Subject: Plate heat exchanger for household hot water

We sell heating equipment for small homes and need a plate heat exchanger that warms tap water from the radiator line. We expect to sell 20,000 a year. It is a low-priced product, so cost matters a great deal.

With 15 L/min of heating water arriving at 70 °C, it should warm 8 L/min of tap water from 10 °C to at least 50 °C. Neither side may lose more than 20 kPa. Both sides work at 10 bar and 5 to 110 °C, and are tested at 15 bar. The two waters must never mix.

It hangs in its pipes in a damp bathroom or utility cupboard. The two pipes run level, side by side, 42 mm between centres. Each is cut to let the unit in, so each line must enter at one end and leave at the other in the same straight line. We can feed either line from either end. The heating pipe has G3/4 union nuts and the tap pipe G3/8 (ISO 228), all with flat washers, so we need male threads.

The cupboard leaves 95 mm of width, 170 mm of height and 210 mm of length, connections included. One person fits it, so please stay under 4 kg empty.

Heating water and sludge must be let out from the front by hand, without tools. The front also carries a rating label. Our water is strained to 1 mm and holds under 40 mg/L of chloride. Once a year the unit is flushed with weak citric acid.

Manufacture will be at a general metalware firm with machining, presswork, sheet work, welding, furnaces and assembly. It buys in castings, mouldings, plating, seals and print.

# The design

**What the water asks for**

Warming 8 L/min by 40 K takes 8/60 × 4.19 × 40 = 22 kW. The heating water gives that up by cooling about 21 K, to 49 °C. If the streams run against each other, the temperature differences are 20 K at one end and 39 K at the other, a log mean of 28 K. I therefore need about 790 W/K. The brief lets me feed the lines from opposite ends, so counterflow is available.

The other loads are 10 bar in service, 15 bar on test, and either circuit full while the other is empty.

**Bolted or brazed**

A bolted pack with gaskets could be opened for cleaning. At 15 bar, though, it needs a frame. M8 bolts beside the plates, with 16 mm washers, leave 63 of the 95 mm width. Two 18 mm tunnels at the given 42 mm spacing already span 60 mm, which leaves no room for a gasket. Bolts above and below make each frame plate span 150 mm. The bending is 1.5 × 150²/8 = 4,220 N·mm per mm of width, which asks for 13 mm of steel at 150 MPa. Two such plates, 79 × 170 mm, weigh 2.7 kg, and the flat channel plates add about 2 kg. That breaks the 4 kg limit.

So I braze the pack, and every plate ties its neighbours together. The price is that the block can't be opened. The yearly acid flush makes that acceptable.

**Keeping each pipe in line**

In a single pass, water enters at the top and leaves at the bottom, 120 mm below the pipe it came from. Each line would need a return bend outside the block. I use two passes instead. Plate 31 of 62 has no upper holes. Heating water enters at the front, falls through 15 channels, passes along the lower tunnel, rises through 16 and leaves at the rear, in line. Tap water does the same from the rear, through 15 and 15, so both passes are counterflow. Each channel carries about twice the flow of a single pass, which helps the heat transfer and costs pressure.

Sixty plates have water on both faces. Each has about 10,700 mm² of flat area, 0.64 m² in all, so I need about 1,230 W/m²K on that area. The ridges add surface and stir the water. I estimate 59 °C at the tap outlet when clean, which leaves something for scale.

**One plate, turned every second time**

The plate is a tray, 79 × 150 mm at the foot, with ridges at 60° to the flow. Turning every second plate by 180° makes the ridges cross, so they can't nest, and their contacts set the 2.3 mm pitch. The holes on one long side lie on low lands, the others on high lands. In each gap one pair of lands meets and is brazed shut, while the other pair stands 3.8 mm apart and admits water. In the next gap the sides change over. One shape thus makes both circuits.

The sheet is 304 stainless, 0.38 mm. A 0.04 mm copper foil is blanked and pressed with it, so the braze metal arrives in every joint between plates without a dispensing step. The skirts lean by asin(0.42/2.3) = 10.5° and therefore nest exactly on their foil. When it melts, about 0.04 mm is left for the copper to fill, and ridges and lands alone set the pitch.

At 1.22 million a year, press tools are the clear choice. They ask for sloping flanks (47°), round crests (0.7 mm inside) and holes pierced after forming. I allow for the wall, foil included, thinning from 0.42 to 0.33 mm in the ridges. The tools are relieved behind the lands so that crests and lands finish level. The divider comes from the same tools with two hole punches withdrawn and a notch punch added.

A mistake in turning a plate would join the circuits. A notch in one end's rim shows the turn of each plate, and the divider has a second notch.

**Closing the ends**

Each end gets a flat 304 cover, 1.9 mm thick. I estimate 95 MPa in it at 10 bar, against about 102 MPa allowed hot. At 1.5 mm that would be 95 × (1.9/1.5)² = 152 MPa, so they can't be thinner. Nor does a 7% margin on an estimate show that 1.9 mm is enough. The stress must be worked out, pipe loads included, and the covers thickened if it passes 102 MPa. The covers are pierced and blanked, and their holes reamed.

At each end the heating-side lands lie directly on the cover, but the tap-side lands stand 1.88 mm off it. Four turned rings, 1.86 mm thick, bridge that step. Their pilots stand in the plate holes and keep them in place.

The ports are turned from 304, the heating pair from tube and the tap pair from bar. Bores are 18 and 10 mm. In the smaller one 8 L/min runs at 1.7 m/s, a velocity head of 1.4 kPa. At one and a half heads per port the tap fittings take about 4 kPa. Each spigot is a light press fit, which holds the port square until it is brazed. The rear collars are 5 mm long because the last skirt stands 4.6 mm proud of the rear cover, and the union nuts must clear it. The front collars need only 1.5 mm.

**A drain for fingers**

A turned boss low on the front cover opens into the lower heating tunnel. Its M8 × 1 plug has a 14 mm knurled head. The plug is nickel-plated brass, because stainless on stainless would gall. A bought EPDM O-ring, 6.5 × 1.5, sits in the plug's thread relief. Between the 6.6 mm relief and the 9 mm bore it has 1.2 mm, a squeeze of 20%. The plug's neck stops metal to metal on the boss, so the squeeze doesn't depend on how hard someone turns.

**Building it**

1. Press the ports and boss into their covers, with rings of copper wire, and put stop-off on the threads.
2. Lay the front cover in a jig, then two rings, 62 plates, two rings, a flat foil and the rear cover. Each ring gets a loop of copper wire. Check the notches.
3. Weight the stack and braze it in one vacuum furnace run.
4. Test each circuit at 15 bar, then test with helium for leaks between them.
5. Fit the greased O-ring and the plug, and stick on the polyester label.

**Check against the brief**

- Tap water at 50 °C: to be tested; the estimate is 59 °C clean.
- Loss under 20 kPa: to be tested. I estimate under 5 kPa per side in the plates, plus about 4 kPa in the tap fittings.
- 10 bar, 15 bar on test: to be tested. One ridge joint in the field holds 33 mm² of plate. At 15 bar that is 50 N on about 2.6 mm² of copper, or 19 MPa. Beside a tunnel I estimate 95 MPa, against about 220 for copper. That is its breaking strength when cold, so fatigue in the heat has still to be calculated, and the joints there enlarged if they fall short. The covers have the thinnest margin.
- 5 to 110 °C: met by the seal, whose EPDM is good to about 120 °C; for the steel, see the water below.
- No mixing: not assured for life; to be tested on every block. A single sheet or a brazed land parts the waters, so a corroded plate or a faulty joint would let them mix. Vented double sheets would lead a leak outside, but add 60 × 10,700 × 0.38 mm³ of steel, or 1.9 kg, and break the 4 kg limit. Will you accept single sheets, as is usual in homes, if the heating water holds nothing harmful?
- Size: met with the present plug. It is 82 mm wide and 153 mm high over the skirts, and 184 mm long over plug and ports, or 196 mm as the plug comes free, against 95, 170 and 210 mm. The stack may settle by up to 2 mm in the furnace.
- Mass: met, 3.3 kg with the copper, against 4 kg.
- Pipes: met; G3/4 and G3/8 male, flat-ended, in line and 42 mm apart. Hanging in them isn't shown yet: with about 1.3 kg of water inside, each port carries some 11 N, which belongs in the covers' sum.
- Draining by hand: met only in part for the heating water, if the pipes let air in above, as about 11 mm of it stays below the drain hole. Sludge can settle there too, so how much of it comes out is to be tested. A hole low enough to let it all out would cut the tunnel's brazed land, so may that rest wait until the block is taken down? The plug comes free in the fingers with water at 70 °C or more behind it, which can scald, so safe draining is missed. It must become a captive screw with a hose tail. How that seals while water runs through it, what stops it from coming out, and its length within the 210 mm have to be worked out. The tap side has no drain. Against frost it must be blown out, or the block taken down and turned over.
- Label: met, 68 × 47 mm on the front cover.
- Damp room: met; the outside is 304, copper, nickel-plated brass, EPDM and polyester, none of which rusts there.
- Water and flushing: 1 mm grit passes the grooves, which are about 2 mm deep, and weak citric acid is usual for copper-brazed 304. Chloride isn't shown: with so many crevices, 40 mg/L is doubtful for 304 even at 70 °C. Its limit must be established, and the wetted steel changed to 316L if that is too low. Near 110 °C 304 bears less chloride, so long running there is to be tested; saltier water would need 316L. A leaking block is replaced, not repaired.
- Volume: press tools and turned parts suit it, but capacity isn't shown. Press, stacking and furnace hours for 1.24 million plates a year have to be added up. Low price: not costed; those hours and the materials must be priced before release.

The model below doesn't have the captive drain screw yet. I won't release it without that, nor before you answer on the single sheets and on the water left at the bottom.

design.py (build123d, millimetres) builds the pieces and their assembly, and ends with product, the parts list, where each made piece names the folder of its shop programs. Its other words: bodies: what moves as one, the first standing still; joins: how the copies of a body hold; joints: a tree, each at 0 in the pose drawn; holds_by: the pair that keeps a setting, or hand, or load; stops: copies that meet at the end of a range; order: each copy with the way it comes from, and how far; show: about six seconds of the product at work; comes_out: pulls right out; yearly: how many are made in a year; spec: the ratings, loads, sizes and flows of such a product; tolerances: datums, sizes and fits that matter, by piece.

FILE: design.py
from functools import cache
from math import asin, copysign, cos, degrees, radians, sqrt, tan

from build123d import *


# Plates: x across, y along, z toward the skirt's rim
PLATES = 62
DIVIDER = 31  # this plate shuts the upper tunnels, for two passes
PITCH = 2.3
SHEET, FOIL = 0.38, 0.04  # precision steel strip, +-0.015, and the copper that is pressed with it
WALL = SHEET + FOIL  # a plate is drawn with its foil on, before this runs into the joints
THINNED = 0.33  # what stretching leaves of the wall in the herringbone
DEPTH = PITCH - WALL  # from land to land
WIDTH, LENGTH, CORNER = 79, 150, 14  # at the foot of the skirt
LEAN = degrees(asin(WALL / PITCH))  # the skirts nest on their foil; once it melts, ridges and lands alone set the pitch
SKIRT_SIDE, SKIRT_END = 7.5, 8.8
JOG_Y, JOG_RUN = 56, 3.5
DIP, DIP_RUN = 0.5, 4  # in the rim, before each jog
NOTCH_D, NOTCHES, DIVIDER_NOTCHES = 3, [0], [0, 8]  # in one end's rim, to check each plate's turn and the divider's place
RIDGE_STEP = 6.2  # along the plate's edge
RIBS = range(-19, 34)  # even ones are grooves, odd ones ridges; 0 ends at the middle of the long sides
CHEVRON, FLANK = 60, 47  # ridges to the flow, flanks to the floor
CREST_R, APEX_R = 0.7, 4  # inside the crests, and round the chevrons' points
FOOT_R = (0.9, 0.6)  # outside and inside the skirt's foot
OUTER, INNER = 0, 1  # the die's side of a plate, and the punch's
PORT_X, PORT_Y = 21, 60
TUNNEL_D, LAND_R, LAND_RAMP = 18, 12, 12  # the ribs run up to the lands, so that their joints stand close round each tunnel

# Covers and spacer rings
COVER = 1.9
COVER_INSET = 0.6  # clears the last skirt's foot, and vents the dry space under the rear cover
RING_D, RING_BORE, RING_T = 23, 16, DEPTH - 0.02  # never thicker than the lands are deep
PILOT_D, PILOT_L = TUNNEL_D - 0.2, 0.8

# Ports: thread diameter, pitch, chamfer and relief, bore, collar diameter, hole in the cover
HEATING = dict(d=26.44, pitch=1.814, lead_in=1.2, relief=23.8, bore=18, collar=28, hole=20)  # ISO 228 G3/4 male
TAP = dict(d=16.66, pitch=1.337, lead_in=0.9, relief=14.6, bore=10, collar=21, hole=14)  # ISO 228 G3/8 male
NIPPLE_L, UNDERCUT_L = 13, 3  # a nut runs right up to the collar
FRONT_COLLAR, REAR_COLLAR = 1.5, 5  # the rear collars lift the threads clear of the last skirt
SPIGOT_L, EDGE = 1.8, 0.3  # the spigots end inside the covers
TIGHT = 0.05  # a light press fit holds each fitting square until it is brazed

# Drain
BOSS_D, BOSS_L = 18, 9.5
BOSS_HOLE = 13
DRAIN_D, DRAIN_PITCH = 8, 1  # ISO 261 M8 x 1
SEAL_BORE, SEAL_CORD = 6.5, 1.5  # squeezed by a fifth between the plug's relief and the boss's gland
RELIEF_D, GLAND_D, GLAND_L = 6.6, 9, 2.5
MOUTH_D, MOUTH_ANGLE = 9.6, 30  # leads the O-ring in
NECK_D, NECK_L = 12, 1.5
HEAD_D, HEAD_L, HEAD_EDGE = 14, 8.5, 0.6
KNURLS, KNURL_DEPTH = 54, 0.25
STEM_L, TIP = 11, 0.7

LABEL_W, LABEL_H, LABEL_R, LABEL_T, LABEL_Y = 68, 47, 1.5, 0.1, 9

PACK = PLATES * PITCH
RIB_W = RIDGE_STEP * cos(radians(90 - CHEVRON)) / 2
HEIGHT = LENGTH + 2 * SKIRT_END * tan(radians(LEAN))
HEATING_AT, TAP_AT = (-PORT_X, PORT_Y), (PORT_X, PORT_Y)
DRAIN_AT, RETURN_AT = (-PORT_X, -PORT_Y), (PORT_X, -PORT_Y)
LOWER_TUNNELS = [DRAIN_AT, RETURN_AT]
TUNNELS = [HEATING_AT, TAP_AT, *LOWER_TUNNELS]
REAR_HOLES = [(HEATING_AT, HEATING["hole"]), (TAP_AT, TAP["hole"])]
FRONT_HOLES = [*REAR_HOLES, (DRAIN_AT, BOSS_HOLE)]
ON_BASE = (Align.CENTER, Align.CENTER, Align.MIN)


def rib(k):
    """Where rib k starts on the middle line, the way it runs, and the stretches of it that clear the lands.
    A ridge runs toward the low lands at -x, a groove toward the high lands at +x."""
    hand = -1 if k % 2 else 1
    along, edge = Vector(0, 1).rotate(Axis.Z, -hand * CHEVRON), Vector(hand * WIDTH / 2, k * RIDGE_STEP / 2)
    apex, end = edge - along * (edge.X / along.X), edge + along * RIDGE_STEP
    tunnel = Vector(hand * PORT_X, copysign(PORT_Y, k)) - apex
    chord = (LAND_R + RIB_W) ** 2 - tunnel.cross(along).Z ** 2
    if chord < 0:
        return apex, along, end, None
    stop, resume = [apex + along * (tunnel.dot(along) + way * sqrt(chord)) for way in (-1, 1)]
    return apex, along, stop, (resume, end) if -JOG_Y < edge.Y < 0 else None


@cache
def herringbone():
    """Plan of the ridges and the high lands, at half their height: one line that winds round every rib's nose."""
    ribs, bends, noses = [rib(k) for k in RIBS], [], []
    for apex, along, end, _ in ribs:
        across = along.rotate(Axis.Z, copysign(90, along.X))
        bends.append(apex + (0, RIDGE_STEP / 4))
        noses.append([end + way * RIB_W / 2 for way in (-across, along, across)])
    with BuildSketch() as high:
        with BuildLine():
            for nose in noses:
                ThreePointArc(*nose)
            for nose, bend, following in zip(noses, bends, noses[1:]):
                FilletPolyline(nose[-1], bend, following[0], radius=APEX_R)
            FilletPolyline(noses[-1][-1], bends[-1], (WIDTH, LENGTH), noses[0][0] - ribs[0][1] * WIDTH, noses[0][0], radius=APEX_R)
        make_face()
        for _, along, _, stub in ribs:
            if stub:
                SlotCenterPoint((stub[0] + stub[1]) / 2, stub[1], RIB_W, mode=Mode.ADD if along.X < 0 else Mode.SUBTRACT)
    return high.sketch


def flared(outline, height, angle):
    """A prism whose walls lean outward by the angle."""
    with BuildPart() as prism:
        extrude(outline, height, dir=(0, 0, 1))
        draft(prism.faces().filter_by(Axis.Z, reverse=True), Plane.XY, -angle)
    return prism.part


@cache
def tray(side):
    """The room inside the OUTER or the INNER face of a plate."""
    low = side * THINNED
    high = low + PITCH - THINNED
    inset = side * WALL / cos(radians(LEAN))
    skirt = flared(RectangleRounded(WIDTH - 2 * inset, LENGTH - 2 * inset, CORNER - inset), SKIRT_END + 2 * PITCH, LEAN)
    tunnel, corner = Vector(PORT_X, PORT_Y), Vector(WIDTH / 2 - CORNER, LENGTH / 2 - CORNER)
    land = flared(SlotCenterPoint((tunnel + corner) / 2, corner, 2 * LAND_R), WALL - THINNED, LAND_RAMP - 90)
    ridges = herringbone()
    with BuildPart() as room:
        with Locations((0, 0, low)):
            Box(3 * WIDTH, 3 * LENGTH, 2 * SKIRT_END, align=ON_BASE)
        extrude(ridges, high, dir=(0, 0, 1), mode=Mode.SUBTRACT)
        flanks = room.faces().filter_by_position(Axis.Z, PITCH / 4, 3 * PITCH / 4)
        draft(flanks, Plane.XY.offset(PITCH / 2 + (low - THINNED / 2) / cos(radians(FLANK))), FLANK - 90)
        fillet(room.edges().filter_by(GeomType.CIRCLE).group_by(Axis.Z)[-1], CREST_R + low)
        fillet(room.edges().filter_by(GeomType.CIRCLE).group_by(Axis.Z)[0], CREST_R + THINNED - low)
        add(skirt, mode=Mode.INTERSECT)
        walls = room.faces().filter_by_position(Axis.Z, PITCH + 1, SKIRT_END)
        fillet(walls.edges().filter_by_position(Axis.Z, -1, PITCH + 1), FOOT_R[side])
        # The lands keep the whole wall: the tools are relieved behind them, so that the thinned crests come level with them.
        with Locations(Pos(Z=low) * Rot(Z=180) if side == INNER else Pos(Z=high) * Rot(X=180)):
            add([land, land.mirror(Plane.XZ)], mode=Mode.SUBTRACT if side == INNER else Mode.ADD)
    return room.part


@cache
def pressing():
    outer, inner = tray(OUTER), tray(INNER)
    with BuildPart() as pressed:
        add(outer)
        add(inner, mode=Mode.SUBTRACT)
        # the rim dips, then steps up round both ends
        with BuildSketch(Plane.YZ):
            Polygon((0, SKIRT_SIDE), (JOG_Y - DIP_RUN, SKIRT_SIDE), (JOG_Y, SKIRT_SIDE - DIP), (JOG_Y + JOG_RUN, SKIRT_END),
                    (LENGTH, SKIRT_END), (LENGTH, 2 * SKIRT_END), (0, 2 * SKIRT_END), align=None)
            mirror(about=Plane.YZ)
        extrude(amount=WIDTH, both=True, mode=Mode.SUBTRACT)
    return pressed.part


def plate(tunnels, notches):
    shell = pressing()
    with BuildPart() as pierced:
        add(shell)
        with BuildSketch(Plane.XZ):
            with Locations(*[(x, SKIRT_END) for x in notches]):
                Circle(NOTCH_D / 2)
        extrude(amount=LENGTH, mode=Mode.SUBTRACT)
        with Locations(*tunnels):
            Hole(TUNNEL_D / 2, SKIRT_END)
    return pierced.part


def make_channel_plate():
    return plate(TUNNELS, NOTCHES)


def make_divider_plate():
    return plate(LOWER_TUNNELS, DIVIDER_NOTCHES)


def cover(holes, outside):
    """The holes are reamed, and countersunk in the face at z = outside, so that the collars seat."""
    with BuildPart() as flat:
        with BuildSketch():
            RectangleRounded(WIDTH - 2 * COVER_INSET, LENGTH - 2 * COVER_INSET, CORNER - COVER_INSET)
        extrude(amount=COVER)
        for at, d in holes:
            with Locations(at):
                Hole(d / 2)
        chamfer(flat.faces().sort_by_distance((0, 0, outside))[0].inner_wires().edges(), EDGE)
    return flat.part


def make_front_cover():
    return cover(FRONT_HOLES, 0)


def make_rear_cover():  # lies inside the last skirt
    return cover(REAR_HOLES, COVER)


def make_spacer_ring():
    """It lies on the cover at z = 0; its pilot stands in the end plate's tunnel hole."""
    with BuildPart() as ring:
        Cylinder(RING_D / 2, RING_T, align=ON_BASE)
        Cylinder(PILOT_D / 2, RING_T + PILOT_L, align=ON_BASE)
        Hole(RING_BORE / 2)
    return ring.part


def port(collar_l, d, pitch, lead_in, relief, bore, collar, hole):
    """The collar seats on z = 0; the flat end takes the washer of a union nut."""
    with BuildPart() as nipple:
        with Locations((0, 0, collar_l + UNDERCUT_L)):
            Cylinder(d / 2, NIPPLE_L - UNDERCUT_L, align=ON_BASE)
        chamfer(nipple.edges().sort_by(Axis.Z)[-1], lead_in)
        Cylinder(relief / 2, collar_l + UNDERCUT_L, align=ON_BASE)
        Cylinder(collar / 2, collar_l, align=ON_BASE)
        with Locations((0, 0, -SPIGOT_L)):
            Cylinder((hole + TIGHT) / 2, SPIGOT_L, align=ON_BASE)
        chamfer(nipple.edges().sort_by(Axis.Z)[0], EDGE)
        Hole(bore / 2)
        chamfer(nipple.edges().filter_by(GeomType.CIRCLE).sort_by(SortBy.RADIUS)[:2], EDGE)
    return nipple.part


def make_front_heating_port():
    return port(FRONT_COLLAR, **HEATING)


def make_rear_heating_port():
    return port(REAR_COLLAR, **HEATING)


def make_front_tap_port():
    return port(FRONT_COLLAR, **TAP)


def make_rear_tap_port():
    return port(REAR_COLLAR, **TAP)


def make_drain_boss():
    with BuildPart() as boss:
        Cylinder(BOSS_D / 2, BOSS_L, align=ON_BASE)
        with Locations((0, 0, -SPIGOT_L)):
            Cylinder((BOSS_HOLE + TIGHT) / 2, SPIGOT_L, align=ON_BASE)
        ends = boss.edges().sort_by(Axis.Z)
        chamfer([ends[0], ends[-1]], EDGE)
        with Locations((0, 0, BOSS_L)):
            CounterBoreHole(DRAIN_D / 2, GLAND_D / 2, GLAND_L)
            CounterSinkHole(GLAND_D / 2, MOUTH_D / 2, GLAND_L, 2 * MOUTH_ANGLE)
    return boss.part


def make_drain_plug():
    """The O-ring sits in the thread's relief; the neck stops on the boss at z = 0 and shuts the gland. The head is knurled."""
    with BuildPart() as plug:
        with Locations((0, 0, NECK_L)):
            Cylinder(HEAD_D / 2, HEAD_L, align=ON_BASE)
        chamfer(plug.edges().sort_by(Axis.Z)[-1], HEAD_EDGE)
        chamfer(plug.edges().sort_by(Axis.Z)[0], EDGE)
        Cylinder(NECK_D / 2, NECK_L, align=ON_BASE)
        with Locations((0, 0, -STEM_L)):
            Cylinder(RELIEF_D / 2, STEM_L, align=ON_BASE)
            Cylinder(DRAIN_D / 2, STEM_L - GLAND_L, align=ON_BASE)
        chamfer(plug.edges().sort_by(Axis.Z)[0], TIP)
        with BuildSketch(Plane.XY.offset(NECK_L)):
            with PolarLocations(HEAD_D / 2, KNURLS):
                RegularPolygon(KNURL_DEPTH, 4)
        extrude(amount=HEAD_L, mode=Mode.SUBTRACT)
    return plug.part


def make_drain_seal():  # drawn unsqueezed
    with BuildPart() as seal:
        Torus((SEAL_BORE + SEAL_CORD) / 2, SEAL_CORD / 2)
    return seal.part


def make_label():
    with BuildPart() as label:
        with BuildSketch():
            RectangleRounded(LABEL_W, LABEL_H, LABEL_R)
        extrude(amount=LABEL_T)
    return label.part


def point(x, at=(0, 0)):
    """A place on the plates, x behind the front cover's inner face."""
    return [x, at[0], HEIGHT / 2 + at[1]]


def rearward(x, at=(0, 0)):
    return Pos(*point(x, at)) * Plane.YZ.location


def forward(x, at=(0, 0)):
    return rearward(x, at) * Rot(Y=180)


PLUG_X = -COVER - BOSS_L
STACK = {n: rearward((n - 1) * PITCH) * Rot(Z=0 if n % 2 else 180) for n in range(1, PLATES + 1)}

if __name__ == "__main__":
    channel, ring = make_channel_plate(), make_spacer_ring()
    assembly = Compound(children=[
        rearward(-COVER) * make_front_cover(),  # Front cover-1
        *[place * channel for n, place in STACK.items() if n != DIVIDER],  # Channel plate
        STACK[DIVIDER] * make_divider_plate(),  # Divider plate-1
        *[rearward(0, at) * ring for at in (TAP_AT, RETURN_AT)],  # Spacer ring
        *[forward(PACK, at) * ring for at in (TAP_AT, RETURN_AT)],  # Spacer ring
        rearward(PACK) * make_rear_cover(),  # Rear cover-1
        forward(-COVER, HEATING_AT) * make_front_heating_port(),  # Front heating port-1
        rearward(PACK + COVER, HEATING_AT) * make_rear_heating_port(),  # Rear heating port-1
        forward(-COVER, TAP_AT) * make_front_tap_port(),  # Front tap port-1
        rearward(PACK + COVER, TAP_AT) * make_rear_tap_port(),  # Rear tap port-1
        forward(-COVER, DRAIN_AT) * make_drain_boss(),  # Drain boss-1
        forward(PLUG_X, DRAIN_AT) * make_drain_plug(),  # Drain plug-1
        forward(PLUG_X + GLAND_L / 2, DRAIN_AT) * make_drain_seal(),  # Drain seal-1
        forward(-COVER, (0, LABEL_Y)) * make_label(),  # Label-1
    ])

STEEL, BRASS = "stainless steel 304", "brass C360"
RATED_BAR, RATED_C = 10, [5, 110]
FROM_FRONT, FROM_REAR = {"from": [-1, 0, 0], "travel": 20}, {"from": [1, 0, 0], "travel": 20}
UNSCREWED = 360 * (STEM_L + 1) / DRAIN_PITCH  # the tip is clear of the boss
pack = [f"Channel plate-{n}" for n in range(1, PLATES)]
pack.insert(DIVIDER - 1, "Divider plate-1")
front_fittings = ["Front heating port-1", "Front tap port-1", "Drain boss-1"]
rear_fittings = ["Rear heating port-1", "Rear tap port-1"]
front_rings, rear_rings = ["Spacer ring-1", "Spacer ring-2"], ["Spacer ring-3", "Spacer ring-4"]
# One vacuum furnace run joins all these pairs. The copper listed under "filler" melts, and is no piece afterwards.
brazed = [*zip(pack, pack[1:]),
          *[(copy, "Front cover-1") for copy in [pack[0], *front_rings, *front_fittings]],
          *[(copy, "Rear cover-1") for copy in [pack[-1], *rear_rings, *rear_fittings]],
          *[(copy, pack[0]) for copy in front_rings], *[(copy, pack[-1]) for copy in rear_rings]]


def made(folder, finish="stainless steel", material=STEEL, **more):
    return {"folder": folder, "material": material, "finish": finish, **more}


def thread(male, d, pitch, start, end):
    return [{"male": male, "d": d, "pitch": pitch, "from": [0, 0, start], "to": [0, 0, end]}]


def spigot_fit(hole, *more):
    return {"datums": [[hole / 2 + 1, 0, 0]], "features": [{"at": [(hole + TIGHT) / 2, 0, -SPIGOT_L / 2], "size": "h7"}, *more]}


def hole_fits(holes, outside):
    return {"datums": [[0, 0, outside]], "features": [{"at": [*at, COVER / 2], "size": "H7"} for at, _ in holes]}


land_fit = {"datums": [[-PORT_X - LAND_R + 1, -PORT_Y, 0]], "features": [{"at": [PORT_X + LAND_R - 1, -PORT_Y, PITCH], "place": 0.03}]}

product = {
    "name": "Brazed plate heat exchanger, 62 plates",
    "yearly": 20000,
    "pieces": {
        "Channel plate": made("channel_plate", "copper"),  # the copper is its braze foil, not plating
        "Divider plate": made("divider_plate", "copper"),
        "Front cover": made("front_cover"),
        "Rear cover": made("rear_cover"),
        "Spacer ring": made("spacer_ring"),
        "Front heating port": made("front_heating_port"),
        "Rear heating port": made("rear_heating_port"),
        "Front tap port": made("front_tap_port"),
        "Rear tap port": made("rear_tap_port"),
        "Drain boss": made("drain_boss", threads=thread(False, DRAIN_D, DRAIN_PITCH, BOSS_L - GLAND_L, -SPIGOT_L)),
        "Drain plug": made("drain_plug", "nickel", BRASS, threads=thread(True, DRAIN_D, DRAIN_PITCH, -GLAND_L, -STEM_L)),
        "Drain seal": {"bought": f"ORING {SEAL_BORE}x{SEAL_CORD}", "material": "rubber EPDM", "finish": "black rubber"},
        "Label": made("label", "#c9ccd2 plastic", "PET"),
    },
    "filler": {f"copper foil {FOIL}, blanked and pressed with each plate": PLATES,
               f"copper foil {FOIL}, flat, under the rear cover": 1,
               "copper wire 0.5, a ring round each collar and spacer ring": len(front_fittings + rear_fittings + front_rings + rear_rings)},
    "bodies": {"block": ["Front cover-1"], "plug": ["Drain plug-1", "Drain seal-1"]},
    "joins": [*[[a, b, "braze"] for a, b in brazed], ["Label-1", "Front cover-1", "glue"]],
    "joints": [{"name": "drain", "type": "screw", "on": "block", "moves": "plug", "at": point(PLUG_X, DRAIN_AT),
                "axis": [-1, 0, 0], "pitch": DRAIN_PITCH, "range": [0, UNSCREWED], "comes_out": True,
                "holds_by": ["Drain seal-1", "Drain boss-1"]}],
    "stops": [{"joint": "drain", "at": 0, "between": ["Drain plug-1", "Drain boss-1"]}],
    "order": [
        {"group": "rear end", "steps": [{"put": ["Rear cover-1"]}, {"put": rear_fittings, **FROM_REAR}]},
        {"group": "brazed block", "steps": [
            {"put": ["Front cover-1"]},
            {"put": front_fittings, **FROM_FRONT},  # pressed in, with stop-off on the threads
            {"put": front_rings, **FROM_REAR},  # the first plate, squared to the cover by the stacking jig, drops over their pilots
            *[{"put": [copy], **FROM_REAR} for copy in pack],
            {"put": rear_rings, **FROM_REAR},
            {"put": ["@rear end"], **FROM_REAR}]},
        {"put": ["@brazed block"]},  # after the furnace, a 15 bar proof and a helium test
        {"group": "closure", "steps": [{"put": ["Drain plug-1"]}, {"put": ["Drain seal-1"], **FROM_REAR}]},
        {"put": ["@closure"], **FROM_FRONT},  # screwed in, with silicone grease on the O-ring
        {"put": ["Label-1"], **FROM_FRONT},
    ],
    "tolerances": {  # the sizes that set braze gaps and the O-ring's squeeze
        "Channel plate": land_fit, "Divider plate": land_fit,
        "Spacer ring": {"datums": [[RING_D / 2 - 1, 0, 0]], "features": [{"at": [RING_D / 2 - 1, 0, RING_T], "place": 0.02}]},
        "Front cover": hole_fits(FRONT_HOLES, 0), "Rear cover": hole_fits(REAR_HOLES, COVER),
        "Front heating port": spigot_fit(HEATING["hole"]), "Rear heating port": spigot_fit(HEATING["hole"]),
        "Front tap port": spigot_fit(TAP["hole"]), "Rear tap port": spigot_fit(TAP["hole"]),
        "Drain boss": spigot_fit(BOSS_HOLE, {"at": [GLAND_D / 2, 0, BOSS_L - GLAND_L / 2], "size": "JS9"}),
        "Drain plug": {"datums": [[NECK_D / 2 - 1, 0, 0]], "features": [{"at": [RELIEF_D / 2, 0, -GLAND_L / 2], "size": "js9"}]}},
    "show": [{"move": {"drain": UNSCREWED}, "seconds": 3}, {"move": {"drain": 0}, "seconds": 3}],
    "spec": {
        "size": [184, 82, 153],
        "grams": 3300,  # with the copper
        "use": "wet, bathroom",
        "bar": RATED_BAR, "range_c": RATED_C, "celsius": RATED_C, "meets": ["water"],
        "wetted": [*pack, *front_fittings, *rear_fittings, *front_rings, *rear_rings,
                   "Front cover-1", "Rear cover-1", "Drain plug-1", "Drain seal-1"],
        # The pressure acts in every channel and on both covers, not only in these
        "loads": [{"in": copy, "bar": RATED_BAR} for copy in [pack[0], pack[-1], *front_fittings, *rear_fittings]],
        "mates": [["Front heating port-1", "G3/4"], ["Rear heating port-1", "G3/4"],
                  ["Front tap port-1", "G3/8"], ["Rear tap port-1", "G3/8"]],
        "flows": [
            {"of": "hot water", "bar": RATED_BAR, "in": point(-NIPPLE_L, HEATING_AT), "out": point(PACK + NIPPLE_L, HEATING_AT)},
            {"of": "water", "bar": RATED_BAR, "in": point(PACK + NIPPLE_L, TAP_AT), "out": point(-NIPPLE_L, TAP_AT)},
            # The drain empties the heating side only.
            {"of": "hot water", "bar": RATED_BAR, "in": point(PITCH, DRAIN_AT),
             "out": point(PLUG_X - NECK_L - HEAD_L - 1, (-PORT_X, -PORT_Y - BOSS_D / 2)),
             "open": {"drain": UNSCREWED}, "shut": {"drain": 0}}],
    },
}
